Our body shops need a pneumatic clamp that presses sheet-metal panels against a fixed jaw during welding, in floor fixtures and on robot-carried frames. It has two arms, one on each side of the body, which swing together. We run the lines ourselves and our own fitters repair the clamps, so worn pieces and position sensors must be replaceable separately, with hex keys.

A panel must stay clamped if the air fails, and a fitter must then be able to free it by hand. Weld spatter and grinding dust are everywhere, so the working joints must be shielded. The controller needs separate signals for closed and open, and the fitter needs to see them at the clamp.

| Need | Target or limit |
|---|---|
| Clamping torque, both arms together | 120 Nm at 5 bar |
| Holding torque, also without air | 380 Nm |
| Opening angle | 120° |
| Tools | 1 kg on each arm, centred 78 mm from the pivot |
| Swing, each way | 1.5 s at most |
| Air | 6 bar at most, two G1/8 ports |
| Signals | 24 V DC, M8 four-pin plug |
| Size, closed, with arms, without hoses | 320 x 85 x 110 mm at most |
| Mass with arms | 3 kg at most |
| Brackets above or below | four M6 at 20 x 25 mm, two 6 mm dowels |
| Brackets at the side | two M6 and two 6 mm dowels on the diagonals of 25 x 35 mm, 8 mm key |
| Tool blocks | 6 mm dowels at 68 and 88 mm, M6 screws at 58 and 78 mm from the pivot |
| Volume | 1,500 a year |
| Price aim | 400 euros each |

The designer's answer:

**Getting 120 Nm out of a small cylinder**

The tools sit 78 mm from the pivot, so 120 Nm is 1,540 N of clamping force, and 380 Nm is 4,870 N trying to lift the arms. The second case has to hold with no air.

The simplest layout is a piston pushing straight on a crank. With a 26 mm lever at 5 bar, 120 Nm needs 9,230 mm² of piston, a bore of 108 mm. That breaks the 85 mm width limit before it has walls, and it still lets go when the air does.

A toggle suits the job better. Panels need high force only at the end of the swing, and a toggle can lock past its dead centre. I put the rod line 26 mm above the shaft, with a 24 mm crank and a 26 mm link, so the link stands square to the rod when the arms are closed. The link then carries 120 / 0.024 = 5.0 kN clamping and 15.8 kN holding. A 20 mm crank would raise the second figure to 19 kN.

Five degrees before dead centre, the piston must give about 5.0 kN x tan 5° = 437 N. A 32 mm bore gives 402 N at 5 bar and fails. A 40 mm bore gives 628 N and leaves 190 N for friction. A stroke of 62 mm swings the arms 120°.

The stop lets the roller pin run 0.5 mm past dead centre. Load on the arms then pushes the linkage further into its stop, with 15.8 kN x 0.5 / 26 = 304 N at the holding torque.

**Keeping 16 kN off the rod and the aluminium**

The link's thrust acts square to the rod. If the rod took it, 5 kN would act 136 mm ahead of the rod's bush and bend a 12 mm rod to about 4,000 MPa. So the pin that joins fork and link carries a 20 mm roller on each side, and the rollers run under a track in the head. Each takes 7.9 kN at the holding torque, against a static rating of 11 kN for its needle bush. The 10 mm pin sees about 790 MPa in bending (7.9 kN x 9.85 mm over 98 mm³), so it is hardened 100Cr6, like the rollers.

A steel head would be the easy track. I estimate the two aluminium halves at 0.7 kg. Steel would add about 1.3 kg and break the mass limit. Bare aluminium dents, though: 7.9 kN on 9.4 mm of roller gives about 1,260 MPa by the line-contact formula, on metal that yields near 500. So the head is 7075, with a loose plate of hardened O1, 2.7 mm thick, over the whole stroke. The fork stops against a second O1 plate, 6 mm thick, whose ground thickness sets the travel past dead centre. Both plates are cheap to replace.

The link is 42CrMo4 with bronze bushes. Over the 9.3 mm between its chamfers a bush carries about 170 MPa holding and 54 MPa clamping. The crank and shaft are one piece of 42CrMo4, hardened to 48 HRC. Its ends are 16 mm squares with the corners turned off. Each passes 190 Nm, at most 236 MPa in torsion taken on the 16 mm circle inside the square. The shaft's two plain bushes share 15.8 − 4.9 = 10.9 kN, or 30 MPa on the 9 mm between their chamfers.

The arms are tempered 42CrMo4, 15 x 22 mm. Where the heel's curve runs out, 44 mm from the load, half the holding load gives about 90 MPa. A cap with two M6 screws clamps each arm on its square, so an arm changes without opening the head.

**What 1,500 a year and 400 euros allow**

A die-cast head would still need its bush seats, track and pockets milled, and its tool would have to be paid from 1,500 pairs a year. I mill the halves from plate. The seats of the shaft, track and stop are cut from the joint side in one set-up. The barrel is sawn from stock 45 mm square bar instead of a special extrusion. Its corners hold the screws and the air passage to the front chamber, so both ports sit at the rear, away from the panel.

The crank shaft is investment cast, because its offset knee would waste much of a solid bar. Link, arms, flag and track plate start as laser blanks, which need no tool. The pins, rollers, piston and rear cover are turned.

**Arriving and letting go**

At 64 mm/s the stroke takes 0.97 s. Near the open end the arms turn 3.1° for each millimetre, so they arrive at 3.5 rad/s, and 2 kg of tools carry about 0.07 J. A 2 mm rubber pad on the bore's floor is enough, and I leave out air cushions. Throttles in the air lines must hold that speed.

For release by hand, a pin stands 3 mm proud of the nose, 0.3 mm short of the locked link. Tapped flush, it moves the roller pin at least 2.7 mm, from 0.5 mm past dead centre to 2.2 mm before it. The next closing stroke pushes it out again.

**Seeing both ends**

Sensors behind the cylinder, reading a tail rod, would add at least the 62 mm stroke and take the length to about 376 mm. Magnetic switches on the barrel are exposed to the fields of welding currents. Instead, a steel flag on the fork passes 1.3 mm under two inductive sensors with 2 mm range. They lie in a moulded cartridge on top of the head, potted with the board, three lamps and the M8 plug. No cable crosses a moving joint. The cartridge's slotted holes shift it 0.5 mm each way to set the closed signal.

**Building it and opening it again**

The tapped half lies open side up and takes the stop plate, track plate, one roller and the crank with its link. The finished cylinder slides in over the link. The roller pin, second roller and cover half follow. The cartridge comes next and the arms last.

For new seals, the fitter opens the arms, takes off the hoses and removes four M5 flange screws. The cylinder then slides back up to 62 mm on its rod, which uncovers the four M4 screws that hold the barrel. The head stays shut. The cartridge needs two screws. It slides back about 70 mm and lifts out, though large air fittings may have to come off first.

**Against the brief**

- Clamping torque: to be tested. The force is there before friction, but at a coefficient of 0.1 the link's bushes take 5.0 kN x 0.1 x 10 / 26 = 192 N, all that is left at five degrees. Where 120 Nm starts must be worked out.
- Holding torque: to be tested. The steel sections above have margin; the arm's notch for the square is still to be calculated. The head's outer skin beside the track is only 2.5 mm thick, and the thrust acts 6.4 mm inside it, so it bends as well as stretches. Alone, even over the track's 83 mm, it would see about 590 MPa in bending (7.9 kN x 6.4 mm over 86 mm³), above yield. Before release I must calculate what the screwed halves take off it, or thicken the skin.
- Locking without air: met by geometry, by 0.5 mm, provided the fixed jaw is shimmed so that the fork reaches its stop. Hand release: the travel is met, the force of the tap is to be tested.
- Opening: met, 120.1°.
- Tools and swing time: 0.97 s by calculation, to be tested with 1 kg on each arm.
- Air: met. The barrel's sides are 1.6 mm at its mouth and see about 8 MPa at 6 bar; the thinnest web beside the air passage, 0.8 mm, would see 16 MPa on its own. 6063-T6 yields near 200. Ports are G1/8.
- Signals: met for voltage (10 to 30 V), separate pins and lamps. To be tested for closed, which is set to show 0.25 mm past dead centre. The sensors are not specified as weld-immune, so they are to be tested near welding currents.
- Size: met, 315 x 75 x 97 mm.
- Mass: about 2.4 kg from the pieces' volumes, to be weighed.
- Shielding: to be tested with dust. The head encloses the joints, but has no gasket and no seals at the shaft and sensor rail; these must be added if dust gets in.
- Top and bottom brackets and tool blocks: met for the hole patterns, if a top bracket is no wider than the 40 mm head. Strength is not shown: a bottom bracket's front screws would take about 11 kN each at the holding torque (4.87 kN x 148 mm over 67 mm), near the proof load of an M6 8.8, so their class and preload have to be settled.
- Side brackets: met for room with both arms at full opening, if the bracket reaches no more than 10 mm beyond its holes. With the front side holes 50 mm behind the shaft, in line with the top dowels, an open arm would cover the upper screw. They sit 75 mm behind it, on a head made 25 mm longer for them, which leaves 1.4 mm between the bracket's corner and the heads of the tool screws. Strength is to be tested: at the holding torque 4.87 kN acts 166 mm from the middle of the holes, and the two dowels alone would take up to 20 kN each, about 720 MPa in shear. That is near a hardened dowel's strength, so the share of key and screws needs a sum before release.
- Separate repair: met for arms, plates and seals. A failed sensor means a new cartridge, which must be set again. Missed for the pin in the crank and the bushes in the head, flange, rollers and link, which need a press, and in the link a reamer too. Missed also for the rod and fork, which need a spanner to part them. So I supply the halves, flange, rollers and crank with link as spares with pins and bushes fitted and sized, and the rod with its fork screwed on, which costs more but needs only hex keys. Whether such sets and a whole cartridge will do is still to be asked of the buyer.
- Volume and price: not costed; quotes are needed first. Plate, stock bar, laser blanks and the small steel track serve the aim.

Two more weak spots stay open. One tool bar across both arms, bolted at all their holes, would meet the head before 120°, so I must ask the buyer about such bars. The track's lower flank is bare aluminium, since it normally carries only the pull that lifts the arms and tools. Arms stuck to a panel would load it harder; that load is to be worked out, and a steel strip added if it dents.

Two others can hurt someone. Open arms can fall when the air is off. A spring catch in the head must hold the fork at full opening; its force has to be worked out from the weight of arms and tools and the robot's acceleration. The other is a closed lamp that lights too soon. Set 2 mm before the stop, it would light with the link still 1.5 mm short of dead centre, relying on air to carry it through. If it stalled there and the air failed, the panel would drop. So the closed sensor sits 1.75 mm nearer the nose than that setting needs, and the lamp is set 2 - 1.75 = 0.25 mm before the stop, which is 0.25 mm past dead centre. At the stop the flag's tip is still 0.5 mm short of the sensor's middle, and tests must show that it switches reliably in the last 0.5 mm.

Not yet in the model below:

- the catch, which holds up its release

design.py (build123d, millimetres) builds the pieces and their assembly, and ends with product, the parts list, where each made piece names the folder of its shop programs. Its other words: bodies: what moves as one, the first standing still; joins: how the copies of a body hold; joints: a tree, each at 0 in the pose drawn; holds_by: the pair that keeps a setting, or hand, or load; stops: copies that meet at the end of a range; loops: pins that close a linkage; couples: gears, screws, belts and cables; cables: drawn only; order: each copy with the way it comes from, and how far; show: about six seconds of the product at work; stands: false if it is held, hung or bolted down; mounted: what a wall, door or bench holds; in_place: wound, tied or threaded where it sits; carries: the load of its use; yearly: how many are made in a year; spec: the ratings, loads, sizes and flows of such a product; drives: what moves each axis; tools: tool points with their payload. Part 1 of 2:

FILE: design.py
"""Enclosed pneumatic toggle clamp, bore 40, with two side arms and a sensor cartridge."""
from math import acos, atan2, ceil, cos, degrees, hypot, pi, radians, sin, sqrt, tan

from build123d import *


# Places are (along the cylinder, up) from the shaft's centre; "across" counts from the joint face of the halves.
SHAFT_HEIGHT = 27
ROD_LINE = 26
LEAD_IN = 0.3
DRILL_POINT = 140
PITCH = {3: 0.5, 4: 0.7, 5: 0.8, 6: 1, 8: 1.25}
TAP_DRILL = {3: 2.5, 4: 3.3, 5: 4.2, 6: 5, 8: 6.8}
CLEARANCE = {3: 3.4, 4: 4.5, 5: 5.5, 6: 6.6}

# Toggle
CRANK, LINK = 24, 26
LOCKED = CRANK + 0.5  # the roller pin on its stop, 1.1 degrees past dead centre
STROKE = 62  # swings the arms 120 degrees
UNLOCKING = 5.8  # the stroke by which the release pin pushes the link back
ARM_ANGLE = 2
PIN_D, PIN_CHAMFER = 10, 0.5  # 10 h6, the raceway of the needles
PIN_HOLE, KNEE_HOLE = PIN_D + 0.03, PIN_D - 0.03  # a running fit, and the press fit in the crank
KNEE_PIN_LENGTH, ROLLER_PIN_LENGTH = 19.4, 34.7
PIN_BUSH_D, BUSH_PRESS = 12, 0.04
LINK_R, LINK_T, LINK_SLOT = 8.5, 10, 10.2
ROLLER_D, ROLLER_T, ROLLER_ACROSS = 19.95, 10, 7.35
NEEDLE_BUSH_D = 14  # HN1010

# Head
HALF = 20
HEAD_REAR, NOSE = -117, 46.5
DECK, BELLY, CHIN = 61, -6, -SHAFT_HEIGHT
PAD_FROM, PAD_TO, PAD_TOP, PAD_BOTTOM, PAD_CORNER = -70, -30, 56.5, 0, 1
SHOULDER, BACK_KINK, BACK_SLOPE = 59.5, -13, 15
CHIN_START, CHIN_SLOPE = -6.5, 30
BROW_R, CHIN_R = 25, 20
RELIEF_AT, RELIEF_D = (-31.2, 0.2), 3.5
PAD_MIDDLE, PAD_PITCH, PAD_ACROSS = -50, 20, 12.5
PAD_SCREWS = [PAD_MIDDLE - PAD_PITCH / 2, PAD_MIDDLE + PAD_PITCH / 2]
SIDE_FRONT, SIDE_LONG, SIDE_HIGH = -75, 25, 35  # a bracket here clears the open arms and their tool screws
SIDE_SCREWS = [(SIDE_FRONT, ROD_LINE + SIDE_HIGH / 2), (SIDE_FRONT - SIDE_LONG, ROD_LINE - SIDE_HIGH / 2)]
SIDE_DOWELS = [(SIDE_FRONT, ROD_LINE - SIDE_HIGH / 2), (SIDE_FRONT - SIDE_LONG, ROD_LINE + SIDE_HIGH / 2)]
MOUNT_THREAD = (6, 10.5, 12.5)  # size, thread depth, drill depth
DOWEL_D, DOWEL_DRILL, DOWEL_CHIP_ROOM = 6, 5.8, 0.6  # 6 H7, for ISO 8734 dowels
PAD_DOWEL_DEPTH, SIDE_DOWEL_DEPTH = 7, 11
KEY_AT, KEY_LENGTH, KEY_WIDTH, KEY_DEPTH = (SIDE_FRONT - SIDE_LONG / 2, 28), 33, 8, 3  # 8 N9, for a DIN 6885 key
HOUSING_SCREWS = [(11, 45.5), (-22.5, 4), (15, -19)]
HEAD_BORE_D, HEAD_BORE_DEPTH = 11, 7
HOUSING_THREAD = (6, 14, 16)
JOINT_DOWELS, JOINT_DOWEL_LENGTH = [(-109, 4), (28, -19.5)], 12  # ISO 2338 6 m6
JOINT_DOWEL_SEAT = {-1: (5.97, 7), 1: (6.03, 6)}  # diameter and depth: pressed in one half, slipped into the other
SHAFT_BUSH_D, SHAFT_BUSH_BORE = 23, 20  # ISO 3547
CAVITY_DEPTH, CAVITY_REAR, CAVITY_FRONT = 10, -111, 41
CAVITY_LOW, CAVITY_HIGH, CAVITY_CORNER = ROD_LINE - 11, ROD_LINE + 10, 4.5
HUB_ROOM, HUB_ROOM_LEAN, KNEE_ROOM, LINK_ROOM_REAR, LINK_ROOM_LOW = 12.7, 25, 12, -36, 13
GROOVE_DEPTH, GROOVE_WIDTH, GROOVE_REAR = 17.5, 20, -49
PLATE_PLAY, PLATE_LEAD, SMALL_CORNER = 0.05, 0.5, 2.4
SUPPORT_REAR, SUPPORT_FRONT, SUPPORT_WIDTH, SUPPORT_T = -46, 37, 34.7, 2.7  # the rollers' track over the whole stroke
SUPPORT_END_PLAY, SUPPORT_SLOT_FRONT, SHELF_TIP, SHELF_T = 0.2, -12, -43.5, 1.2
STOP_T, STOP_WIDTH, STOP_LENGTH, STOP_HOLE, STOP_BEVEL = 6, 31.5, 34.9, 7.3, 2.5
CHANNEL_DEPTH, CHANNEL_LOW, CHANNEL_HIGH, CHANNEL_FRONT, KEEL_SLOT_FRONT = 6, 48.5, 55, 2, -72
FLAG_SLOT_DEPTH, FLAG_SLOT_REAR = 4.7, -81
RELEASE_LINE, RECESS_D, RECESS_FLOOR, RELEASE_HOLE = 25, 20, 43.5, 5
SENSOR_SCREW_AT, SENSOR_THREAD = -74.5, (4, 8, 9.5)

# Release pin
RELEASE_D, RELEASE_HEAD_D, RELEASE_HEAD_T, RELEASE_TRAVEL = 4.94, 7, 1, 5
RELEASE_GAP = 0.3  # from the collar to the locked link

# Crank shaft
SQUARE, SQUARE_PLAY, JOURNAL_D, SHAFT_END, SHAFT_CHAMFER = 16, 0.03, 19.97, 37.5, 1.5  # 16 h9 in 16 H8
CENTRE_HOLE_D, CENTRE_ANGLE = 3.5, 60
HUB_R, KNEE_R, CRANK_HALF, CRANK_SLOT_FLOOR, CRANK_SLOT_R, JOURNAL_ROOT_R = 12, 9, 9.9, 8, 1, 0.5

# Arms
ARM_INNER, ARM_T, ARM_DEPTH, ARM_TIP = 22, 15, 22, 94
HEEL_FRONT, HEEL_SLOPE, HEEL_R, THROAT_R, NOTCH_R = 17.5, 15, 8, 13.5, 1.5
CAP_GAP = 0.1  # lets the cap grip the square
HEEL_REAR = CAP_GAP - SQUARE / 2
ARM_DOWELS, ARM_BOLTS, ARM_BOLT_D, ARM_SINK_D = [68, 88], [58, 78], 7, 9
DIMPLE_AT, DIMPLE_D = (ARM_BOLTS[0], 10), 3.6
CAP_T, CAP_WASHER_T, CAP_SCREW_PITCH, CAP_THREAD = 5, 0.7, 29, (6, 13, 16)

# Fork, flag and rod
FORK_NOSE, FORK_REAR, FORK_HIGH, FORK_T, FORK_NOSE_R, FORK_SLOT_FLOOR = 10.5, -41, 17, 19, 4, -9.5
CHEEK_OUTER, CHEEK_REAR = 7.25, -11  # the cheeks are set in for the rollers
FLAG_SEAT_WIDTH, FLAG_SEAT_DEPTH = 15, 1
FORK_THREAD, FORK_MOUTH_D, FORK_MOUTH_DEPTH = (8, 15, 18), 8.2, 1.5
FLAG_T, FLAG_BEND_R, FLAG_EYE, FLAG_HOLE, FLAG_CORNER = 1.5, 1.5, 14.7, 8.3, 1
FLAG_WIDTH, FLAG_HIGH, FLAG_LONG = 7, 22.2, 9
ROD_D, ROD_SEAT, ROD_CHAMFER, STUD_LENGTH, STUD_RUN_OUT = 11.95, 12, 0.5, 14, 2  # as ground; 12 f8 over the chrome
ROD_FLATS, ROD_FLATS_LENGTH, ROD_THREAD = 10, 6, (6, 12.5, 15)

# Cylinder; its holes are (across, up) from the rod's line
BARREL_SIDE, BARREL_LENGTH, BARREL_CORNER = 45, 93, 1.2
BORE, BORE_DEPTH, BORE_LEAD = 40, 77, (0.4, 0.7)
MOUTH_D, MOUTH_DEPTH, MOUTH_RAMP = 41, 4.7, 1.2  # wider than the piston seal, which passes the window untouched
PORT_FROM_REAR, PORT_ACROSS, SPOT_D, SPOT_DEPTH = 10, 12, 19, 0.5
PORT_D, PORT_PITCH, PORT_DRILL = 9.728, 0.907, 8.8  # G1/8, ISO 228
PORT_THREAD_DEPTH, PORT_DEPTH = 7.5, 11
UNDERCUT_D, UNDERCUT_T, UNDERCUT_REACH, UNDERCUT_LIFT = 8.5, 2, 2.8, 0.3
FRONT_PASSAGE_AT, FRONT_PASSAGE_D, FRONT_PASSAGE_DEPTH, FRONT_BALL_D = (-19.1, 13.6), 3.3, 35, 3.5  # drilled from both ends
REAR_PASSAGE_AT, REAR_PASSAGE_D, REAR_PASSAGE_DEPTH, REAR_BALL_D = (-18.4, 15.4), 5.3, 59, 5.5
BALL_PRESS, BALL_SUNK, BALL_SEAT_PAST = 0.03, 0.1, 1  # a ball shuts each end
WINDOW_D, WINDOW_T, WINDOW_FROM = 12, 1.6, 3
TIE_PITCH, TIE_THREAD = 37, (4, 10.5, 13)
TIES = [(x * TIE_PITCH / 2, y * TIE_PITCH / 2) for x, y in ((1, 1), (-1, 1), (-1, -1), (1, -1))]
TIE_SLOT_WIDTH, TIE_SLOT_DEPTH = 7.5, 5
FLANGE_T, FLANGE_HIGH = 8, 64
FLANGE_DIMPLE_AT, FLANGE_DIMPLE_D = (-28.5, 4.5), 2
FLANGE_ACROSS, FLANGE_UP, FLANGE_THREAD, WASHER_T = 16, 27.5, (5, 13, 14.5), 0.6
FLANGE_SCREWS = [(x * FLANGE_ACROSS, y * FLANGE_UP) for x, y in ((1, 1), (-1, 1), (-1, -1), (1, -1))]
SPIGOT_PLAY, SPIGOT_LENGTH = 0.05, 3.3
PILOT_D, PILOT_LENGTH, PILOT_SEAT_DEPTH = 18, 6, 10
RING_CORD, RING_GROOVE_DEPTH, RING_GROOVE_WIDTH, RING_LAND = 1.5, 1.2, 2, 0.8
ROD_BUSH_D, ROD_BUSH_LENGTH, ROD_LIP_D, ROD_LIP_T = 14, 10, 13, 1  # ISO 3547
ROD_SEAL_D, ROD_SEAL_GROOVE, ROD_SEAL_LAND = 18, 4.5, 1.5
PISTON_D, PISTON_T, PISTON_GAP, PISTON_CHAMFER, PISTON_SOCKET = 39.6, 9.2, 0.5, 0.8, 2
PISTON_GROOVE_D, PISTON_GROOVE_WIDTH, PISTON_LAND = 32, 3.15, 4.3
WEAR_GROOVE_D, WEAR_GROOVE_WIDTH, WEAR_LAND = 36.9, 2.5, 0.8  # for a guide ring 2.5 x 1.55, ISO 10766
COVER_D, COVER_T, COVER_SUNK = 40, 3.5, 2.8
COVER_SCREWS, COVER_THREAD = [(-14.5, 8), (14.5, -8)], (3, 8, 9.5)
COVER_HOLE, COVER_SPIGOT, BUFFER_LIP_D, BUFFER_LIP_T = 22, 6, 20, 2  # the buffer is buttoned into the lip
BUFFER_D, BUFFER_T, BUFFER_BORE = 29, 2, 12  # 90 Shore A; a thicker one gives a smaller opening angle
BUFFER_BEAD_D, BUFFER_BEAD_T, BUFFER_PLAY = 21.2, 2.5, 0.3
PLUG_RIM_D, PLUG_RIM_T, PLUG_WELL_D, PLUG_DEPTH, PLUG_TAB_D, PLUG_TAB_REACH = 14.2, 1.1, 8.6, 6, 5.5, 10.7
PLUG_TAB_TURN = 36
LABEL_AT, LABEL_SIZE, FILM_T = -170.5, (56, 28), 0.1

# Sensor cartridge
DRAFT, WALL = 1, 1.2
CASE_REAR, CASE_FRONT, CASE_HALF, CASE_HIGH = -124, -71, 17, 8.5
LEDGE_REAR, LEDGE_INNER, LEDGE_T, LEDGE_R, LEDGE_HOLE = -79, 7.8, 3.6, 3.5, 4.3
CASE_SHIFT = 0.5  # each way in its slotted holes, to set the closed signal
PRY_WIDTH, PRY_HIGH, PRY_DEPTH = 12.5, 1, 0.4
LAMP_AT, LAMPS, LAMP_HOLE = -75.5, [5, 2, -1], 1.2
GUIDE_D, GUIDE_LENGTH = 1, 5  # light guides
TAG_AT, TAG_SIZE = -88.5, (17, 6)
LID_T, LID_INSET = 1.5, 0.4
LID_LIP, LID_LAP, LID_LIP_SIDE, GLUE_GAP = 1, 2.5, 4.5, 0.1
PLUG_LINE, NECK_D, NECK_BORE, NECK_LENGTH = 62.5, 9.2, 6.5, 4.5
M8_D, M8_LENGTH = 8, 7.5  # M8 x 1, four pins, IEC 61076-2-104
DUST_CAP_D, DUST_CAP_LENGTH, DUST_CAP_RIBS, DUST_CAP_RIB_D = 10.2, 9, 8, 1.8
DUST_CAP_RIM_D, DUST_CAP_RIM_T, DUST_CAP_PIP_D = 12.4, 1.2, 2
RAIL_LOW, RAIL_HIGH, RAIL_HALF, RAIL_FLOOR = 48.7, 54.8, 5.65, 1.2
TRAY_FRONT, TRAY_HALF, KEEL_FRONT = LEDGE_REAR - WALL - GLUE_GAP, CASE_HALF - WALL - GLUE_GAP, -73.8
PEG_AT, PEG_ACROSS, PEG_D, PEG_HIGH, PEG_HOLE = -96, 8.5, 1.5, 1.8, 1.6
SWITCH_LENGTH, SWITCH_WIDTH, SWITCH_T, SWITCH_PLAY = 16, 8, 4.7, 0.1
SWITCH_SKIN = 0.8  # the sensors lie on it and sense through it, 1.3 from the flag
SWITCH_ASIDE = 0.35  # the open sensor lies at the trough's near wall, and the closed sensor's lead passes beside it
CLOSED_SIGNAL, OPEN_SIGNAL = LOCKED + 0.5, LOCKED - STROKE + 1.5  # the roller pin's place when the flag's flat covers half a sensor's face
SOCKET_ACROSS, LEAD_LANE, LEAD_T = 3.5, 2.5, 0.8  # the leads are three wires side by side
BOARD_T, BOARD_REAR, BOARD_SHOULDER, BOARD_FRONT, BOARD_HALF = 1, -98.5, -80.7, -72.8, 15.2
BOARD_TONGUE, BOARD_BAY, BOARD_BAY_FRONT, SOCKET_MOUTH = 6.2, 5.5, -89.5, 1.5
SOCKET_AT, RESISTOR_AT, DIODE_AT, DIODE_ACROSS, DIODE_PITCH = BOARD_BAY_FRONT + 3.4, LAMP_AT - 3.6, BOARD_BAY_FRONT + 5, 9, 3
SOCKET_ROOM, DIODE_ROOM, CHIP_ROOM = (5.6, 6.9, 2.9), (4.3, 1.9, 1.7), (2.5, 1, 0.9)  # what the board's parts take up

# Sizes that follow
BARREL_FRONT = HEAD_REAR - FLANGE_T
BARREL_REAR = BARREL_FRONT - BARREL_LENGTH
ROD_SHOULDER = FORK_REAR + FLAG_SEAT_DEPTH - FLAG_T
PISTON_REAR = BARREL_FRONT - SPIGOT_LENGTH - PISTON_GAP - PISTON_T - LOCKED
ROD_LENGTH = ROD_SHOULDER - (PISTON_REAR + PISTON_T - PISTON_SOCKET)
TRACK = ROD_LINE + GROOVE_WIDTH / 2
STOP_FACE, STOP_LOW = CAVITY_FRONT - STOP_T, TRACK - STOP_WIDTH
RELEASE_SHANK = RECESS_FLOOR + RELEASE_TRAVEL - CAVITY_FRONT
COLLAR_LENGTH = CAVITY_FRONT - (LOCKED + LINK_R + RELEASE_GAP)
THROAT = HEEL_FRONT + ARM_DEPTH * tan(radians(HEEL_SLOPE))
SWITCH_FACES = [CLOSED_SIGNAL + ROD_SHOULDER + FLAG_LONG, OPEN_SIGNAL + ROD_SHOULDER + FLAG_T + FLAG_BEND_R]
SWITCHES = [face + (SWITCH_WIDTH - SWITCH_LENGTH) / 2 for face in SWITCH_FACES]
SWITCH_SEATS = list(zip(SWITCHES, (0, -SWITCH_ASIDE)))
SWITCH_LOW = RAIL_LOW + SWITCH_SKIN
RAIL_FRONT = SWITCHES[0] + SWITCH_LENGTH / 2 + 1.5 * WALL
WINDOW_AT = tuple(v * (1 - WINDOW_D / 2 / hypot(*FRONT_PASSAGE_AT)) for v in FRONT_PASSAGE_AT)
KNEE = (CRANK * cos(radians(ARM_ANGLE)), CRANK * sin(radians(ARM_ANGLE)))
ROLLER_AT = KNEE[0] - sqrt(LINK**2 - (ROD_LINE - KNEE[1]) ** 2)
LINK_ANGLE = degrees(atan2(ROD_LINE - KNEE[1], ROLLER_AT - KNEE[0]))

UP = (Align.CENTER, Align.CENTER, Align.MIN)
DOWN = (Align.CENTER, Align.CENTER, Align.MAX)


def crank_angle(roller):
    """The arms' angle with the roller pin at that place."""
    span = hypot(roller, ROD_LINE)
    return degrees(atan2(ROD_LINE, roller) - acos((span**2 + CRANK**2 - LINK**2) / (2 * span * CRANK)))


# ---------------------------------------------------------------- features
def outline(*corners):
    """A sketch through corners (x, y) or (x, y, radius)."""
    points = [c[:2] for c in corners]
    clockwise = sum(a[0] * b[1] - b[0] * a[1] for a, b in zip(points, points[1:] + points[:1])) < 0
    with BuildSketch() as sketch:
        Polygon(*(points[::-1] if clockwise else points), align=None)
        for x, y, radius in (c for c in corners if len(c) == 3):
            fillet(sketch.vertices().sort_by_distance((x, y, 0))[0], radius)
    return sketch.sketch


def turned(*corners):
    """A body of revolution about Z through corners (radius, z)."""
    with BuildPart() as body:
        revolve(Plane.XZ * outline(*corners), Axis.Z)
    return body.part


def point_length(d, angle=DRILL_POINT):
    return d / 2 / tan(radians(angle / 2))


def mouth(d):
    return [(0, 0), (d / 2 + LEAD_IN, 0), (d / 2, -LEAD_IN)]


def blind_hole(d, depth, drill, drill_depth):
    """A tapped or reamed hole along -Z, over its drilled hole."""
    return turned(*mouth(d), (d / 2, -depth), (drill / 2, -depth), (drill / 2, -drill_depth), (0, -drill_depth - point_length(drill)))


def tapped_hole(d, depth, drill_depth):
    return blind_hole(d, depth, TAP_DRILL[d], drill_depth)


def dowel_hole(d, depth):
    return blind_hole(d, depth, DOWEL_DRILL, depth + DOWEL_CHIP_ROOM)


def seat(d, depth):
    """A flat-bottomed bore along -Z with a lead-in."""
    return turned(*mouth(d), (d / 2, -depth), (0, -depth))


def eye(d, depth):
    """A bore right through along -Z, with a lead-in at both ends."""
    return turned(*mouth(d), (d / 2, LEAD_IN - depth), (d / 2 + LEAD_IN, -depth), (0, -depth))


def flared(rim, root, top):
    """The lead-in round a pocket's rim, widening at 45 degrees from z = root to z = top."""
    with BuildSketch() as wide:
        add(rim)
        offset(amount=abs(top - root), kind=Kind.INTERSECTION)
    with BuildPart() as lead:
        loft([Plane.XY.offset(root) * rim, Plane.XY.offset(top) * wide.sketch], ruled=True)
    return lead.part


def facing(normal, *places):
    return [Plane(place, z_dir=normal).location for place in places]


# ---------------------------------------------------------------- head (profile in XY, Z across)
def head_outline():
    brow = SHOULDER - (NOSE - BACK_KINK) * tan(radians(BACK_SLOPE))
    jaw = PAD_TO + (CHIN_START - CHIN) / tan(radians(CHIN_SLOPE))
    return outline((HEAD_REAR, BELLY), (PAD_FROM, BELLY), (PAD_FROM, PAD_BOTTOM), (PAD_TO, PAD_BOTTOM), (PAD_TO, CHIN_START),
                   (jaw, CHIN, CHIN_R), (NOSE, CHIN, CHIN_R), (NOSE, brow, BROW_R), (BACK_KINK, SHOULDER), (PAD_TO, SHOULDER),
                   (PAD_TO, PAD_TOP, PAD_CORNER), (PAD_FROM, PAD_TOP, PAD_CORNER), (PAD_FROM, DECK), (HEAD_REAR, DECK))


def cavity_outline():
    lean = radians(HUB_ROOM_LEAN)
    flank = lambda up: -(HUB_ROOM + up * sin(lean)) / cos(lean)
    return outline((CAVITY_REAR, CAVITY_LOW, CAVITY_CORNER), (LINK_ROOM_REAR, CAVITY_LOW), (flank(LINK_ROOM_LOW), LINK_ROOM_LOW),
                   (flank(-HUB_ROOM), -HUB_ROOM, HUB_ROOM), (CAVITY_FRONT, -HUB_ROOM, KNEE_ROOM),
                   (CAVITY_FRONT, CAVITY_HIGH, CAVITY_CORNER), (CAVITY_REAR, CAVITY_HIGH, CAVITY_CORNER))


def groove_foot(front, *radius):
    """The corners of the groove's lower flank and of the stop plate's pocket."""
    low, stop, floor = TRACK - GROOVE_WIDTH - PLATE_PLAY, STOP_FACE - PLATE_PLAY, STOP_LOW - PLATE_PLAY
    return [(GROOVE_REAR, TRACK - SHELF_T, CAVITY_CORNER), (GROOVE_REAR, low, CAVITY_CORNER), (stop, low),
            (stop, floor, *radius), (front, floor, SMALL_CORNER)]


def groove_outline():
    """The roller's groove, with the pockets of both plates; the support plate lies on a shelf and on the stop plate."""
    shelf, top, r = TRACK - PLATE_PLAY, TRACK + SUPPORT_T, SMALL_CORNER
    rear, front = SUPPORT_REAR + SUPPORT_END_PLAY, SUPPORT_FRONT + SUPPORT_END_PLAY
    with BuildSketch() as sketch:
        add(outline(*groove_foot(CAVITY_FRONT), (CAVITY_FRONT, TRACK, r), (front, TRACK), (front, top), (rear, top), (rear, shelf),
                    (SHELF_TIP, shelf), (SHELF_TIP, TRACK - SHELF_T)))
        SlotCenterPoint((SHELF_TIP, shelf + r), (rear, shelf + r), 2 * r)  # room for the cutter over the shelf
        with Locations((front - r, top), (STOP_FACE - PLATE_PLAY, STOP_LOW - PLATE_PLAY + r)):  # corner reliefs
            Circle(r)
    return sketch.sketch


def groove_mouth(clear=1):
    """The groove's rim on the cavity's floor, clear of the cavity's walls."""
    return outline(*groove_foot(CAVITY_FRONT - clear, SMALL_CORNER), (CAVITY_FRONT - clear, TRACK - SHELF_T, SMALL_CORNER))


def plate_mouths():
    """The rims of the two plates' pockets on the joint face."""
    top, r = TRACK + SUPPORT_T, SMALL_CORNER
    return [outline((SUPPORT_REAR, ROD_LINE), (SUPPORT_FRONT, ROD_LINE), (SUPPORT_FRONT, top, r), (SUPPORT_REAR, top, r)),
            outline((STOP_FACE, STOP_LOW), (CAVITY_FRONT, STOP_LOW, r), (CAVITY_FRONT, TRACK - PLATE_PLAY, r), (STOP_FACE, TRACK - PLATE_PLAY))]


def channel_outline(past=1):
    """The way in which the cartridge slides, open to the rear and to the deck."""
    return outline((HEAD_REAR - past, CHANNEL_LOW), (CHANNEL_FRONT, CHANNEL_LOW, SMALL_CORNER), (CHANNEL_FRONT, CHANNEL_HIGH, SMALL_CORNER),
                   (KEEL_SLOT_FRONT, CHANNEL_HIGH), (KEEL_SLOT_FRONT, DECK + past), (HEAD_REAR - past, DECK + past))


def flag_slot_outline():
    high = CHANNEL_LOW + 2 * SMALL_CORNER
    return outline((FLAG_SLOT_REAR, ROD_LINE), (CHANNEL_FRONT, ROD_LINE), (CHANNEL_FRONT, high, SMALL_CORNER), (FLAG_SLOT_REAR, high, SMALL_CORNER))


def housing_half(side):
    """What both halves share; side is the way along Z from the joint face to the outside."""
    out, inward = (0, 0, side), (0, 0, -side)
    with BuildPart() as half:
        extrude(head_outline(), HALF, dir=out)
        with Locations(RELIEF_AT):
            Cylinder(RELIEF_D / 2, 2 * HALF, mode=Mode.SUBTRACT)
        extrude(cavity_outline(), CAVITY_DEPTH, dir=out, mode=Mode.SUBTRACT)
        extrude(groove_outline(), GROOVE_DEPTH, dir=out, mode=Mode.SUBTRACT)
        for rim, depth in ((groove_mouth(), CAVITY_DEPTH), *((rim, 0) for rim in plate_mouths())):  # lead-ins
            add(flared(rim, side * (depth + LEAD_IN), side * depth), mode=Mode.SUBTRACT)
        extrude(channel_outline(), CHANNEL_DEPTH, dir=out, mode=Mode.SUBTRACT)
        extrude(flag_slot_outline(), FLAG_SLOT_DEPTH, dir=out, mode=Mode.SUBTRACT)
        with Locations(*facing(inward, (0, 0, side * CAVITY_DEPTH))):
            add(seat(SHAFT_BUSH_D, HALF), mode=Mode.SUBTRACT)
        with Locations(*facing(inward, *JOINT_DOWELS)):
            add(dowel_hole(*JOINT_DOWEL_SEAT[side]), mode=Mode.SUBTRACT)
        # side mounting face
        with BuildSketch(Plane.XY.offset(side * HALF)):
            with Locations(KEY_AT):
                SlotOverall(KEY_LENGTH, KEY_WIDTH, rotation=90)
        extrude(amount=KEY_DEPTH, dir=inward, mode=Mode.SUBTRACT)
        with Locations(*facing(out, *[(*at, side * HALF) for at in SIDE_SCREWS])):
            add(tapped_hole(*MOUNT_THREAD), mode=Mode.SUBTRACT)
        with Locations(*facing(out, *[(*at, side * HALF) for at in SIDE_DOWELS])):
            add(dowel_hole(DOWEL_D, SIDE_DOWEL_DEPTH), mode=Mode.SUBTRACT)
        for way, pad in ((1, PAD_TOP), (-1, PAD_BOTTOM)):
            with Locations(*facing((0, way, 0), *[(x, pad, side * PAD_ACROSS) for x in PAD_SCREWS])):
                add(tapped_hole(*MOUNT_THREAD), mode=Mode.SUBTRACT)
            with Locations(*facing((0, way, 0), (PAD_MIDDLE, pad, side * PAD_ACROSS))):
                add(dowel_hole(DOWEL_D, PAD_DOWEL_DEPTH), mode=Mode.SUBTRACT)
        with Locations(*facing((0, 1, 0), (SENSOR_SCREW_AT, DECK, side * PAD_ACROSS))):
            add(tapped_hole(*SENSOR_THREAD), mode=Mode.SUBTRACT)
        # rear face
        with Locations(*facing((-1, 0, 0), *[(HEAD_REAR, ROD_LINE + up, side * FLANGE_ACROSS) for up in (FLANGE_UP, -FLANGE_UP)])):
            add(tapped_hole(*FLANGE_THREAD), mode=Mode.SUBTRACT)
        with Locations(*facing((-1, 0, 0), (HEAD_REAR, ROD_LINE, 0))):
            add(seat(PILOT_D, PILOT_SEAT_DEPTH), mode=Mode.SUBTRACT)
        # nose
        with Locations(*facing((1, 0, 0), (RECESS_FLOOR, RELEASE_LINE, 0))):
            Cylinder(RECESS_D / 2, HALF, align=UP, mode=Mode.SUBTRACT)
            Cylinder(RELEASE_HOLE / 2, STOP_T, align=DOWN, mode=Mode.SUBTRACT)
    return half.part


def make_cover_half():
    with BuildPart() as half:
        add(housing_half(1))
        with Locations(*[(*at, HALF) for at in HOUSING_SCREWS]):
            CounterBoreHole(CLEARANCE[6] / 2, HEAD_BORE_D / 2, HEAD_BORE_DEPTH)
    return half.part


def make_tapped_half():
    with BuildPart() as half:
        add(housing_half(-1))
        with Locations(*HOUSING_SCREWS):
            add(tapped_hole(*HOUSING_THREAD), mode=Mode.SUBTRACT)
    return half.part


def support_outline():
    """Slotted from the rear for the flag."""
    side = [(SUPPORT_SLOT_FRONT, FLAG_SLOT_DEPTH, SMALL_CORNER), (SUPPORT_REAR, FLAG_SLOT_DEPTH, SMALL_CORNER),
            (SUPPORT_REAR, SUPPORT_WIDTH / 2), (SUPPORT_FRONT, SUPPORT_WIDTH / 2)]
    return outline(*side, *[(x, -y, *r) for x, y, *r in side[::-1]])


def make_support_plate():
    with BuildPart() as plate:
        extrude(support_outline(), SUPPORT_T)
        sides = plate.edges().filter_by(Axis.X).group_by(Axis.Y)
        chamfer(sides[0] + sides[-1], PLATE_LEAD)
    return plate.part


def make_stop_plate():
    with BuildPart() as plate:
        with Locations((0, STOP_LOW + STOP_WIDTH / 2 - RELEASE_LINE)):
            Box(STOP_LENGTH, STOP_WIDTH, STOP_T, align=UP)
        chamfer(plate.edges().filter_by(Axis.Y), PLATE_LEAD)
        with BuildSketch(Plane.YZ):  # bevels clear the round corners of the pocket
            with Locations((STOP_LOW - RELEASE_LINE, STOP_T), (TRACK - RELEASE_LINE, STOP_T)):
                RegularPolygon(STOP_BEVEL, 4)
        extrude(amount=STOP_LENGTH, both=True, mode=Mode.SUBTRACT)
        with Locations((0, 0, STOP_T)):
            add(eye(STOP_HOLE, STOP_T), mode=Mode.SUBTRACT)
    return plate.part


def make_release_pin():
    with BuildPart() as pin:
        Cylinder(RELEASE_HEAD_D / 2, COLLAR_LENGTH, align=DOWN)
        chamfer(pin.edges().sort_by(Axis.Z)[-1], LEAD_IN)
        Cylinder(RELEASE_D / 2, RELEASE_SHANK, align=UP)
        with Locations((0, 0, RELEASE_SHANK)):
            Cylinder(RELEASE_HEAD_D / 2, RELEASE_HEAD_T, align=UP)
        ends = pin.edges().filter_by(GeomType.CIRCLE).sort_by(Axis.Z)
        chamfer([ends[0], ends[-1]], LEAD_IN)
    return pin.part


# ---------------------------------------------------------------- toggle and arms (profile in XY, Z across)
def crank_outline():
    nx = (HUB_R - KNEE_R) / CRANK
    ny = sqrt(1 - nx**2)
    hub, knee = (HUB_R * nx, HUB_R * ny), (CRANK + KNEE_R * nx, KNEE_R * ny)
    with BuildSketch() as sketch:
        with BuildLine():
            ThreePointArc(hub, (-HUB_R, 0), (hub[0], -hub[1]))
            Line((hub[0], -hub[1]), (knee[0], -knee[1]))
            ThreePointArc((knee[0], -knee[1]), (CRANK + KNEE_R, 0), knee)
            Line(knee, hub)
        make_face()
    return sketch.sketch


def make_crank_shaft():
    with BuildPart() as shaft:
        Cylinder(JOURNAL_D / 2, 2 * SHAFT_END)
        chamfer(shaft.edges().filter_by(GeomType.CIRCLE), SHAFT_CHAMFER)
        extrude(crank_outline(), CRANK_HALF, both=True)
        fillet([e for e in shaft.edges().filter_by(GeomType.CIRCLE) if e.is_closed and abs(e.arc_center.Z) < HALF], JOURNAL_ROOT_R)
        with Locations((CRANK, 0, CRANK_HALF)):
            add(eye(KNEE_HOLE, 2 * CRANK_HALF), mode=Mode.SUBTRACT)
        with BuildSketch(Plane.XZ):
            with Locations((CRANK_SLOT_FLOOR + CRANK, 0)):
                RectangleRounded(2 * CRANK, LINK_SLOT, CRANK_SLOT_R)
        extrude(amount=CRANK, both=True, mode=Mode.SUBTRACT)
        for side in (1, -1):
            with BuildSketch(Plane.XY.offset(side * ARM_INNER)):
                Circle(JOURNAL_D)
                Rectangle(SQUARE, SQUARE - SQUARE_PLAY, mode=Mode.SUBTRACT)
            extrude(amount=side * SHAFT_END, mode=Mode.SUBTRACT)
            with Locations((0, 0, side * SHAFT_END)), PolarLocations(SQUARE / 2, 4):  # bevels along the flats
                Box(SHAFT_CHAMFER * sqrt(2), SQUARE, SHAFT_CHAMFER * sqrt(2), rotation=(0, 45, 0), mode=Mode.SUBTRACT)
            with Locations(*facing((0, 0, -side), (0, 0, side * SHAFT_END))):
                Cone(CENTRE_HOLE_D / 2, 0, point_length(CENTRE_HOLE_D, CENTRE_ANGLE), align=UP, mode=Mode.SUBTRACT)
    return shaft.part


def link_outline():
    with BuildSketch() as sketch:
        with Locations((LINK / 2, 0)):
            SlotCenterToCenter(LINK, 2 * LINK_R)
    return sketch.sketch


def make_link():
    with BuildPart() as link:
        extrude(link_outline(), LINK_T)
        with Locations((0, 0, LINK_T), (LINK, 0, LINK_T)):
            add(eye(PIN_BUSH_D, LINK_T), mode=Mode.SUBTRACT)
    return link.part


def plain_pin(d, length):
    with BuildPart() as pin:
        Cylinder(d / 2, length)
        chamfer(pin.edges().filter_by(GeomType.CIRCLE), PIN_CHAMFER)
    return pin.part


def make_knee_pin():
    return plain_pin(PIN_D, KNEE_PIN_LENGTH)


def make_roller_pin():
    return plain_pin(PIN_D, ROLLER_PIN_LENGTH)


def make_roller():
    with BuildPart() as roller:
        Cylinder(ROLLER_D / 2, ROLLER_T, align=UP)
        Hole(NEEDLE_BUSH_D / 2)
        chamfer(roller.edges().filter_by(GeomType.CIRCLE), LEAD_IN)
    return roller.part


def fork_outline():
    high = FORK_HIGH / 2
    return outline((FORK_REAR, -high), (FORK_NOSE, -high, FORK_NOSE_R), (FORK_NOSE, high, FORK_NOSE_R), (FORK_REAR, high))


def make_fork():
    with BuildPart() as fork:
        extrude(fork_outline(), FORK_T / 2, both=True)
        with Locations(*[(CHEEK_REAR + FORK_T, 0, side * (CHEEK_OUTER + FORK_T / 2)) for side in (1, -1)]):
            Box(2 * FORK_T, FORK_T, FORK_T, mode=Mode.SUBTRACT)
        with Locations((0, 0, CHEEK_OUTER)):
            add(eye(PIN_HOLE, 2 * CHEEK_OUTER), mode=Mode.SUBTRACT)
        with Locations((FORK_SLOT_FLOOR + FORK_T, 0)):
            Box(2 * FORK_T, FORK_T, LINK_SLOT, mode=Mode.SUBTRACT)
        with Locations((FORK_NOSE, 0, LINK_SLOT / 2), (FORK_NOSE, 0, -LINK_SLOT / 2)):  # lead-in for the link
            Box(LEAD_IN * sqrt(2), FORK_HIGH, LEAD_IN * sqrt(2), rotation=(0, 45, 0), mode=Mode.SUBTRACT)
        with Locations((FORK_REAR, 0)):
            Box(2 * FLAG_SEAT_DEPTH, FORK_T, FLAG_SEAT_WIDTH, mode=Mode.SUBTRACT)
        with Locations(*facing((-1, 0, 0), (FORK_REAR + FLAG_SEAT_DEPTH, 0, 0))):
            add(tapped_hole(*FORK_THREAD), mode=Mode.SUBTRACT)
            add(seat(FORK_MOUTH_D, FORK_MOUTH_DEPTH), mode=Mode.SUBTRACT)
    return fork.part


def arm_outline(stock=0):
    """The tool face is the underside, level with the shaft's centre; stock lies on the back and the heel."""
    return outline((HEEL_REAR - stock, -ARM_DEPTH), (HEEL_FRONT, -ARM_DEPTH, HEEL_R), (THROAT, 0, THROAT_R), (ARM_TIP, 0),
                   (ARM_TIP, ARM_DEPTH + stock), (HEEL_REAR - stock, ARM_DEPTH + stock))


def notch_outline(stock=0):
    half = SQUARE / 2 - stock
    return outline((-SQUARE, -half), (half, -half, NOTCH_R), (half, half, NOTCH_R), (-SQUARE, half))


def make_arm():
    with BuildPart() as arm:
        extrude(arm_outline(), ARM_T / 2, both=True)
        extrude(notch_outline(), ARM_T, both=True, mode=Mode.SUBTRACT)
        chamfer(arm.edges().filter_by(Axis.Z).group_by(Axis.X)[0].sort_by(Axis.Y)[1:3], LEAD_IN)
        with Locations(*facing((0, 1, 0), *[(x, ARM_DEPTH, 0) for x in ARM_DOWELS])):
            add(eye(DOWEL_D, ARM_DEPTH), mode=Mode.SUBTRACT)
        with Locations(*facing((0, 1, 0), *[(x, ARM_DEPTH, 0) for x in ARM_BOLTS])):
            add(eye(ARM_BOLT_D, ARM_DEPTH), mode=Mode.SUBTRACT)
        with Locations(*facing((0, 1, 0), (ARM_BOLTS[-1], ARM_DEPTH, 0))):
            Cone(0, ARM_SINK_D / 2, ARM_SINK_D / 2, align=DOWN, mode=Mode.SUBTRACT)
        with Locations(*facing((-1, 0, 0), *[(HEEL_REAR, way * CAP_SCREW_PITCH / 2, 0) for way in (1, -1)])):
            add(tapped_hole(*CAP_THREAD), mode=Mode.SUBTRACT)
    return arm.part


def make_marked_arm():
    with BuildPart() as arm:
        add(make_arm())
        with Locations((*DIMPLE_AT, ARM_T / 2)):
            Cone(0, DIMPLE_D / 2, DIMPLE_D / 2, align=DOWN, mode=Mode.SUBTRACT)
    return arm.part


def make_arm_cap():
    with BuildPart() as cap:
        Box(ARM_T, 2 * ARM_DEPTH, CAP_T, align=UP)
        with GridLocations(0, CAP_SCREW_PITCH, 1, 2):
            Hole(CLEARANCE[6] / 2)
    return cap.part


# ---------------------------------------------------------------- cylinder (Z along the rod, Y up)
def flag_outline(top):
    half, neck, r = FLAG_EYE / 2, FLAG_WIDTH / 2, FLAG_CORNER
    return outline((-half, -half, r), (half, -half, r), (half, half, r), (neck, half, r), (neck, top), (-neck, top), (-neck, half, r), (-half, half, r))


def make_flag():
    root, under = FLAG_HIGH - FLAG_T - FLAG_BEND_R, FLAG_HIGH - FLAG_T
    with BuildPart() as flag:
        extrude(flag_outline(root), FLAG_T)
        tongue = outline((root, 0), (FLAG_HIGH, 0), (FLAG_HIGH, FLAG_LONG), (under, FLAG_LONG), (under, FLAG_T), (root, FLAG_T))
        extrude(Plane.YZ * tongue, FLAG_WIDTH / 2, both=True)
        fillet(flag.edges().sort_by_distance((0, FLAG_HIGH, 0))[0], FLAG_BEND_R + FLAG_T)
        fillet(flag.edges().sort_by_distance((0, under, FLAG_T))[0], FLAG_BEND_R)
        Hole(FLAG_HOLE / 2)
    return flag.part


def make_rod():
    r, stud = ROD_D / 2, FORK_THREAD[0] / 2
    with BuildPart() as rod:
        add(turned((0, -ROD_LENGTH), (r - ROD_CHAMFER, -ROD_LENGTH), (r, 2 * ROD_CHAMFER - ROD_LENGTH), (r, 0), (0, 0)))
        Cylinder(stud, STUD_LENGTH, align=UP)
        chamfer(rod.edges().sort_by(Axis.Z)[-1], 2 * ROD_CHAMFER)
        with GridLocations(ROD_FLATS + ROD_D, 0, 2, 1):
            Box(ROD_D, ROD_D, ROD_FLATS_LENGTH, align=DOWN, mode=Mode.SUBTRACT)
        with Locations(*facing((0, 0, -1), (0, 0, -ROD_LENGTH))):
            add(tapped_hole(*ROD_THREAD), mode=Mode.SUBTRACT)
    return rod.part


def ring_groove(root_d, start, width):
    """The room of an outside groove, from start up along Z."""
    return turned((root_d / 2, start), (BORE, start), (BORE, start + width), (root_d / 2, start + width))


def make_piston():
    with BuildPart() as piston:
        Cylinder(PISTON_D / 2, PISTON_T, align=UP)
        chamfer(piston.edges().sort_by(Axis.Z)[-1], PISTON_CHAMFER)
        chamfer(piston.edges().sort_by(Axis.Z)[0], LEAD_IN)
        add(ring_groove(PISTON_GROOVE_D, PISTON_LAND, PISTON_GROOVE_WIDTH), mode=Mode.SUBTRACT)
        add(ring_groove(WEAR_GROOVE_D, WEAR_LAND, WEAR_GROOVE_WIDTH), mode=Mode.SUBTRACT)
        with Locations((0, 0, PISTON_T)):
            add(seat(ROD_SEAT, PISTON_SOCKET), mode=Mode.SUBTRACT)
        Hole(CLEARANCE[6] / 2)
    return piston.part


def bore_profile():
    """Corners (radius, z) from the barrel's mouth to the floor of its bore."""
    return [(MOUTH_D / 2 + BORE_LEAD[0], 0), (MOUTH_D / 2, -BORE_LEAD[1]), (MOUTH_D / 2, -MOUTH_DEPTH),
            (BORE / 2, -MOUTH_DEPTH - MOUTH_RAMP), (BORE / 2, -BORE_DEPTH)]


def ball_seat(ball):
    """Diameter and depth."""
    return ball - BALL_PRESS, BALL_SUNK + ball / 2 + BALL_SEAT_PAST


def passage(d, depth, ball):
    """A drilled air way along -Z, reamed at its mouth for the ball."""
    seat_d, seat_depth = ball_seat(ball)
    return turned((0, 0), (seat_d / 2, 0), (seat_d / 2, -seat_depth), (d / 2, -seat_depth), (d / 2, -depth), (0, -depth - point_length(d)))


def make_barrel():
    top, port, rear = BARREL_SIDE / 2, PORT_FROM_REAR - BARREL_LENGTH, (0, 0, -1)
    with BuildPart() as barrel:
        with BuildSketch():
            RectangleRounded(BARREL_SIDE, BARREL_SIDE, BARREL_CORNER)
        extrude(amount=-BARREL_LENGTH)
        add(turned((0, 0), *bore_profile(), (0, -BORE_DEPTH)), mode=Mode.SUBTRACT)
        with Locations(*TIES):
            add(tapped_hole(*TIE_THREAD), mode=Mode.SUBTRACT)
        with Locations(FRONT_PASSAGE_AT):
            add(passage(FRONT_PASSAGE_D, FRONT_PASSAGE_DEPTH, FRONT_BALL_D), mode=Mode.SUBTRACT)
        with Locations((*WINDOW_AT, -WINDOW_FROM)):
            Cylinder(WINDOW_D / 2, WINDOW_T, align=DOWN, mode=Mode.SUBTRACT)
        # rear end
        with Locations(*facing(rear, (0, 0, -BARREL_LENGTH))):
            add(seat(COVER_D, COVER_SUNK), mode=Mode.SUBTRACT)
        with Locations(*facing(rear, (0, 0, COVER_SUNK - BARREL_LENGTH))):
            add(seat(COVER_HOLE, BARREL_LENGTH - COVER_SUNK - BORE_DEPTH - BUFFER_LIP_T), mode=Mode.SUBTRACT)
        Hole(BUFFER_LIP_D / 2)
        with Locations(*facing(rear, *[(*at, COVER_SUNK - BARREL_LENGTH) for at in COVER_SCREWS])):
            add(tapped_hole(*COVER_THREAD), mode=Mode.SUBTRACT)
        with Locations(*facing(rear, (*REAR_PASSAGE_AT, -BARREL_LENGTH))):
            add(passage(REAR_PASSAGE_D, REAR_PASSAGE_DEPTH, REAR_BALL_D), mode=Mode.SUBTRACT)
        # ports: one is undercut forward into the bore, the other sideways into the passage
        with Locations(*facing((0, 1, 0), (PORT_ACROSS, top, port), (-PORT_ACROSS, top, port))):
            Cylinder(SPOT_D / 2, SPOT_DEPTH, align=DOWN, mode=Mode.SUBTRACT)
            Cylinder(PORT_DRILL / 2, PORT_DEPTH, align=DOWN, mode=Mode.SUBTRACT)
            with Locations((0, 0, -SPOT_DEPTH)):
                add(seat(PORT_D, PORT_THREAD_DEPTH), mode=Mode.SUBTRACT)
        with BuildSketch(Plane((0, top - PORT_DEPTH + UNDERCUT_LIFT, port), x_dir=(0, 0, 1), z_dir=(0, 1, 0))):
            with Locations((UNDERCUT_REACH / 2, PORT_ACROSS)):
                SlotCenterToCenter(UNDERCUT_REACH, UNDERCUT_D)
            with Locations((0, -PORT_ACROSS - UNDERCUT_REACH / 2)):
                SlotCenterToCenter(UNDERCUT_REACH, UNDERCUT_D, rotation=90)
        extrude(amount=UNDERCUT_T, mode=Mode.SUBTRACT)
    return barrel.part


def tie_slots():
    with BuildSketch() as sketch:
        for x, y in TIES:
            with Locations((x * 1.5, y)):
                SlotCenterToCenter(abs(x), TIE_SLOT_WIDTH)
    return sketch.sketch


def make_flange():
    front = FLANGE_T + PILOT_LENGTH
    with BuildPart() as flange:
        Box(BARREL_SIDE, FLANGE_HIGH, FLANGE_T, align=UP)
        Cylinder((MOUTH_D - SPIGOT_PLAY) / 2, SPIGOT_LENGTH, align=DOWN)
        Cylinder((PILOT_D - SPIGOT_PLAY) / 2, front, align=UP)
        ends = flange.edges().filter_by(GeomType.CIRCLE).sort_by(Axis.Z)
        chamfer([ends[0], ends[-1]], LEAD_IN)
        add(ring_groove(MOUTH_D - 2 * RING_GROOVE_DEPTH, RING_LAND - SPIGOT_LENGTH, RING_GROOVE_WIDTH), mode=Mode.SUBTRACT)
        Hole(ROD_LIP_D / 2)
        with Locations(*facing((0, 0, -1), (0, 0, -SPIGOT_LENGTH))):
            add(seat(ROD_BUSH_D, SPIGOT_LENGTH + front - ROD_LIP_T), mode=Mode.SUBTRACT)
        with Locations((0, 0, ROD_SEAL_LAND - SPIGOT_LENGTH)):
            Cylinder(ROD_SEAL_D / 2, ROD_SEAL_GROOVE, align=UP, mode=Mode.SUBTRACT)
        with Locations(*facing((1, 0, 0), (BARREL_SIDE / 2, *FLANGE_DIMPLE_AT))):
            Cone(0, FLANGE_DIMPLE_D / 2, FLANGE_DIMPLE_D / 2, align=DOWN, mode=Mode.SUBTRACT)
        with Locations((0, FLANGE_HIGH / 2)):  # the cartridge's way in
            Box(2 * CHANNEL_DEPTH, FLANGE_HIGH - BARREL_SIDE, FLANGE_T, align=UP, mode=Mode.SUBTRACT)
        extrude(Plane.XY.offset(FLANGE_T) * tie_slots(), -TIE_SLOT_DEPTH, mode=Mode.SUBTRACT)
        with Locations(*TIES):
            Hole(CLEARANCE[4] / 2)
        with Locations(*FLANGE_SCREWS):
            Hole(CLEARANCE[5] / 2)
    return flange.part


def make_rear_cover():
    with BuildPart() as cover:
        Cylinder(COVER_D / 2 - 2 * SPIGOT_PLAY, COVER_T, align=DOWN)
        Cylinder((COVER_HOLE - SPIGOT_PLAY) / 2, COVER_SPIGOT, align=UP)
        ends = cover.edges().filter_by(GeomType.CIRCLE).sort_by(Axis.Z)
        chamfer([ends[0], ends[-1]], LEAD_IN)
        add(ring_groove(COVER_HOLE - 2 * RING_GROOVE_DEPTH, (COVER_SPIGOT - RING_GROOVE_WIDTH) / 2, RING_GROOVE_WIDTH), mode=Mode.SUBTRACT)
        with Locations(*COVER_SCREWS):
            Hole(CLEARANCE[3] / 2)
    return cover.part


def tube(bore, d, length):
    with BuildPart() as ring:
        Cylinder(d / 2, length, align=UP)
        Hole(bore / 2)
    return ring.part


def make_buffer():
    """Its pad lies on the bore's floor, z = 0; its bead snaps behind the lip."""
    neck, bead, end = (BUFFER_LIP_D - BUFFER_PLAY) / 2, BUFFER_BEAD_D / 2, -BUFFER_LIP_T - BUFFER_BEAD_T
    with BuildPart() as buffer:
        Cylinder(BUFFER_D / 2, BUFFER_T, align=UP)
        add(turned((0, 0), (neck, 0), (neck, -BUFFER_LIP_T), (bead, -BUFFER_LIP_T), (neck - LEAD_IN, end), (0, end)))
        Hole(BUFFER_BORE / 2)
    return buffer.part


# ---------------------------------------------------------------- sensor cartridge (axes of the clamp, z = 0 on the deck)
def drafted(rear, front, half, root, tip):
    """A block from z = root to z = tip whose sides and front lean in toward the tip."""
    lean = abs(tip - root) * tan(radians(DRAFT))
    with BuildPart() as block:
        loft([Plane.XY.offset(z) * outline((rear, less - half), (front - less, less - half), (front - less, half - less), (rear, half - less))
              for z, less in ((root, 0), (tip, lean))], ruled=True)
    return block.part


def case_room(past=1):
    """The inside of the sensor case, open to the rear and below."""
    with BuildPart() as room:
        add(drafted(CASE_REAR - past, LEDGE_REAR - WALL, CASE_HALF - WALL, 0, CASE_HIGH - WALL))
        add(drafted(CASE_REAR - past, CASE_FRONT - WALL, LEDGE_INNER - WALL, 0, CASE_HIGH - WALL))
    return room.part


def pry_notch(past=1):
    """Under the case's front edge, for the blade that levers the cartridge out."""
    with BuildPart() as notch:
        with Locations((CASE_FRONT + (past - PRY_DEPTH) / 2, 0)):
            Box(past + PRY_DEPTH, PRY_WIDTH, PRY_HIGH, align=UP)
    return notch.part

def make_sensor_case():
    lean = CASE_HIGH * tan(radians(DRAFT))
    with BuildPart() as case:
        add(drafted(CASE_REAR, CASE_FRONT, CASE_HALF, 0, CASE_HIGH))
        fillet([e for e in case.edges() if e.center().Z > 1 and e.center().X > CASE_REAR + 1], WALL / 2)
        for side in (1, -1):
            loft([Plane.XY.offset(z) * outline((LEDGE_REAR - more, side * (LEDGE_INNER - more), LEDGE_R + more), (0, side * (LEDGE_INNER - more)),
                                               (0, side * HALF), (LEDGE_REAR - more, side * HALF))
                  for z, more in ((LEDGE_T, 0), (LEDGE_T + CASE_HIGH, lean))], ruled=True, mode=Mode.SUBTRACT)
        add(case_room(), mode=Mode.SUBTRACT)
        add(pry_notch(), mode=Mode.SUBTRACT)
        with BuildSketch(Plane.XY.offset(CASE_HIGH)):
            with Locations((SENSOR_SCREW_AT, PAD_ACROSS), (SENSOR_SCREW_AT, -PAD_ACROSS)):
                SlotCenterToCenter(2 * CASE_SHIFT, LEDGE_HOLE + 2 * lean)
        extrude(amount=-CASE_HIGH, taper=DRAFT, mode=Mode.SUBTRACT)
        with Locations(*[(LAMP_AT, y) for y in LAMPS]):
            Hole(LAMP_HOLE / 2)
    return case.part


def lid_lip(half, back, way):
    """A U with its back at that height and its legs pointing that way."""
    side = [(half, back), (half, back + way * LID_LIP_SIDE), (half - LID_LIP, back + way * LID_LIP_SIDE), (half - LID_LIP, back + way * LID_LIP)]
    return outline(*side, *[(-x, y) for x, y in side[::-1]])


def make_sensor_lid():
    """Z points rearward along the plug, Y up."""
    half, low, high, foot = CASE_HALF - LID_INSET, DECK - PLUG_LINE, DECK + CASE_HIGH - LID_INSET - PLUG_LINE, RAIL_LOW - PLUG_LINE
    length, r = LID_T + NECK_LENGTH, WALL / 2
    lean = length * tan(radians(DRAFT))
    with BuildPart() as lid:
        extrude(outline((-RAIL_HALF, foot), (RAIL_HALF, foot), (RAIL_HALF, low - WALL), (RAIL_HALF + WALL, low), (half, low, r), (half, high, r),
                        (-half, high, r), (-half, low, r), (-RAIL_HALF - WALL, low), (-RAIL_HALF, low - WALL)), LID_T)
        Cone(NECK_D / 2, NECK_D / 2 - lean, length, align=UP)
        Cone(NECK_BORE / 2 + lean, NECK_BORE / 2, length, align=UP, mode=Mode.SUBTRACT)
        # lips that are bonded into the case and into the carrier's trough
        extrude(lid_lip(CASE_HALF - WALL - 2 * GLUE_GAP, low + CASE_HIGH - WALL - GLUE_GAP, -1), -LID_LAP)
        extrude(lid_lip(RAIL_HALF - WALL - GLUE_GAP, foot + RAIL_FLOOR + GLUE_GAP, 1), -LID_LAP)
    return lid.part


def carrier_side_view(margin=1):
    """All that lies under the carrier's stepped rim."""
    rear, front, low, rim = CASE_REAR - margin, RAIL_FRONT + margin, RAIL_LOW - DECK - margin, RAIL_HIGH - DECK
    return Plane.XZ * outline((rear, low), (front, low), (front, rim), (KEEL_FRONT + 1, rim), (KEEL_FRONT, WALL), (rear, WALL))


def carrier_trough(wall=0, floor=0, past=0):
    low = RAIL_LOW - DECK
    lean = (WALL - low) * tan(radians(DRAFT))
    return drafted(CASE_REAR - past, RAIL_FRONT + lean - wall, RAIL_HALF + lean - wall, WALL, low + floor)


def tray_outline():
    """The floor of the case."""
    nose = LEDGE_INNER - WALL - GLUE_GAP
    side = [(CASE_REAR, TRAY_HALF), (TRAY_FRONT, TRAY_HALF), (TRAY_FRONT, nose), (KEEL_FRONT, nose)]
    return outline(*side, *[(x, -y) for x, y in side[::-1]])


def make_sensor_carrier():
    with BuildPart() as carrier:
        add(carrier_trough())
        extrude(tray_outline(), WALL)
        add(carrier_trough(WALL, RAIL_FLOOR, 1), mode=Mode.SUBTRACT)
        extrude(carrier_side_view(), HALF, both=True, mode=Mode.INTERSECT)
        with Locations(*[(*at, SWITCH_LOW - DECK) for at in SWITCH_SEATS]):  # seats of the sensors
            Box(SWITCH_LENGTH + 2 * SWITCH_PLAY, SWITCH_WIDTH + 2 * SWITCH_PLAY, RAIL_FLOOR, align=UP, mode=Mode.SUBTRACT)
        with Locations((PEG_AT, PEG_ACROSS, WALL), (PEG_AT, -PEG_ACROSS, WALL)):
            Cylinder(PEG_D / 2, PEG_HIGH, align=UP)
        chamfer(carrier.edges().group_by(Axis.Z)[-1], LEAD_IN)
    return carrier.part


def board_outline():
    side = [(BOARD_BAY_FRONT, BOARD_BAY), (BOARD_REAR, BOARD_BAY), (BOARD_REAR, BOARD_HALF), (BOARD_SHOULDER, BOARD_HALF),
            (BOARD_SHOULDER, BOARD_TONGUE), (BOARD_FRONT, BOARD_TONGUE)]
    return outline(*[(x, y, BOARD_T) for x, y in side], *[(x, -y, BOARD_T) for x, y in side[::-1]])


def make_sensor_board():
    with BuildPart() as board:
        extrude(board_outline(), BOARD_T)
        with Locations((PEG_AT, PEG_ACROSS), (PEG_AT, -PEG_ACROSS)):
            Hole(PEG_HOLE / 2)
    return board.part


# ---------------------------------------------------------------- bought parts
def cap_screw(d, length):
    """ISO 4762"""
    head, key = {4: (7, 3), 5: (8.5, 4), 6: (10, 5)}[d]
    with BuildPart() as screw:
        Cylinder(head / 2, d, align=UP)
        Cylinder(d / 2, length, align=DOWN)
        ends = screw.edges().filter_by(GeomType.CIRCLE).sort_by(Axis.Z)
        chamfer([ends[0], ends[-1]], d / 10)
        with BuildSketch(Plane.XY.offset(d)):
            RegularPolygon(key / 2, 6, major_radius=False)
        extrude(amount=-0.55 * d, mode=Mode.SUBTRACT)
    return screw.part


def make_cover_screw(d=3, length=10, head=5.7, high=1.65, rim=0.3, crown=2.7, key=2):
    """ISO 7380"""
    with BuildPart() as screw:
        with BuildSketch(Plane.XZ):
            with BuildLine():
                Polyline((crown / 2, high), (0, high), (0, -length), (d / 2, -length), (d / 2, 0), (head / 2, 0), (head / 2, rim))
                RadiusArc((head / 2, rim), (crown / 2, high), -d)
            make_face()
        revolve(axis=Axis.Z)
        with BuildSketch(Plane.XY.offset(high)):
            RegularPolygon(key / 2, 6, major_radius=False)
        extrude(amount=-0.6 * high, mode=Mode.SUBTRACT)
    return screw.part


def bush(bore, d, length):
    with BuildPart() as ring:
        add(tube(bore, d + BUSH_PRESS, length))
        chamfer(ring.edges().filter_by(GeomType.CIRCLE), (d - bore) / 6)
    return ring.part


def make_guide_ring(play=0.05, gap=1.5):
    with BuildPart() as ring:
        add(tube(WEAR_GROOVE_D, BORE - play, WEAR_GROOVE_WIDTH - play))
        with Locations((BORE / 2, 0)):
            Box(BORE / 2, gap, WEAR_GROOVE_WIDTH, align=UP, mode=Mode.SUBTRACT)
    return ring.part


def make_potting():
    """It fills the case and the carrier's trough round the board, the plugs, the sensors and their leads"""
    lid_place = Plane((CASE_REAR, 0, PLUG_LINE - DECK), x_dir=(0, -1, 0), z_dir=(-1, 0, 0))
    rooms = {SOCKET_ROOM: [(SOCKET_AT, way * SOCKET_ACROSS) for way in (1, -1)],
             DIODE_ROOM: [(DIODE_AT, way * (DIODE_ACROSS + step)) for way in (1, -1) for step in (0, DIODE_PITCH)],
             CHIP_ROOM: [(x, y) for x in (LAMP_AT, RESISTOR_AT) for y in LAMPS]}
    with BuildPart() as resin:
        add(carrier_trough(WALL, RAIL_FLOOR))
        extrude(carrier_side_view(), HALF, both=True, mode=Mode.INTERSECT)
        add(case_room(0))
        with Locations(lid_place):
            Cylinder(NECK_D / 2 - LEAD_IN, LID_T, align=UP)
        add(make_sensor_carrier(), mode=Mode.SUBTRACT)
        with Locations((0, 0, WALL)):
            add(make_sensor_board(), mode=Mode.SUBTRACT)
        for room, places in rooms.items():
            with Locations(*[(*at, WALL + BOARD_T) for at in places]):
                Box(*room, align=UP, mode=Mode.SUBTRACT)
        with Locations((SOCKET_AT, 0, WALL)):
            Box(*SOCKET_ROOM, align=DOWN, mode=Mode.SUBTRACT)
        with Locations(lid_place):
            add(make_sensor_lid(), mode=Mode.SUBTRACT)
        with Locations(*[(*at, SWITCH_LOW - DECK) for at in SWITCH_SEATS]):
            add(make_switch(), mode=Mode.SUBTRACT)
        with Locations(*[(LAMP_AT, y, CASE_HIGH) for y in LAMPS]):
            add(make_light_guide(), mode=Mode.SUBTRACT)
    return resin.part
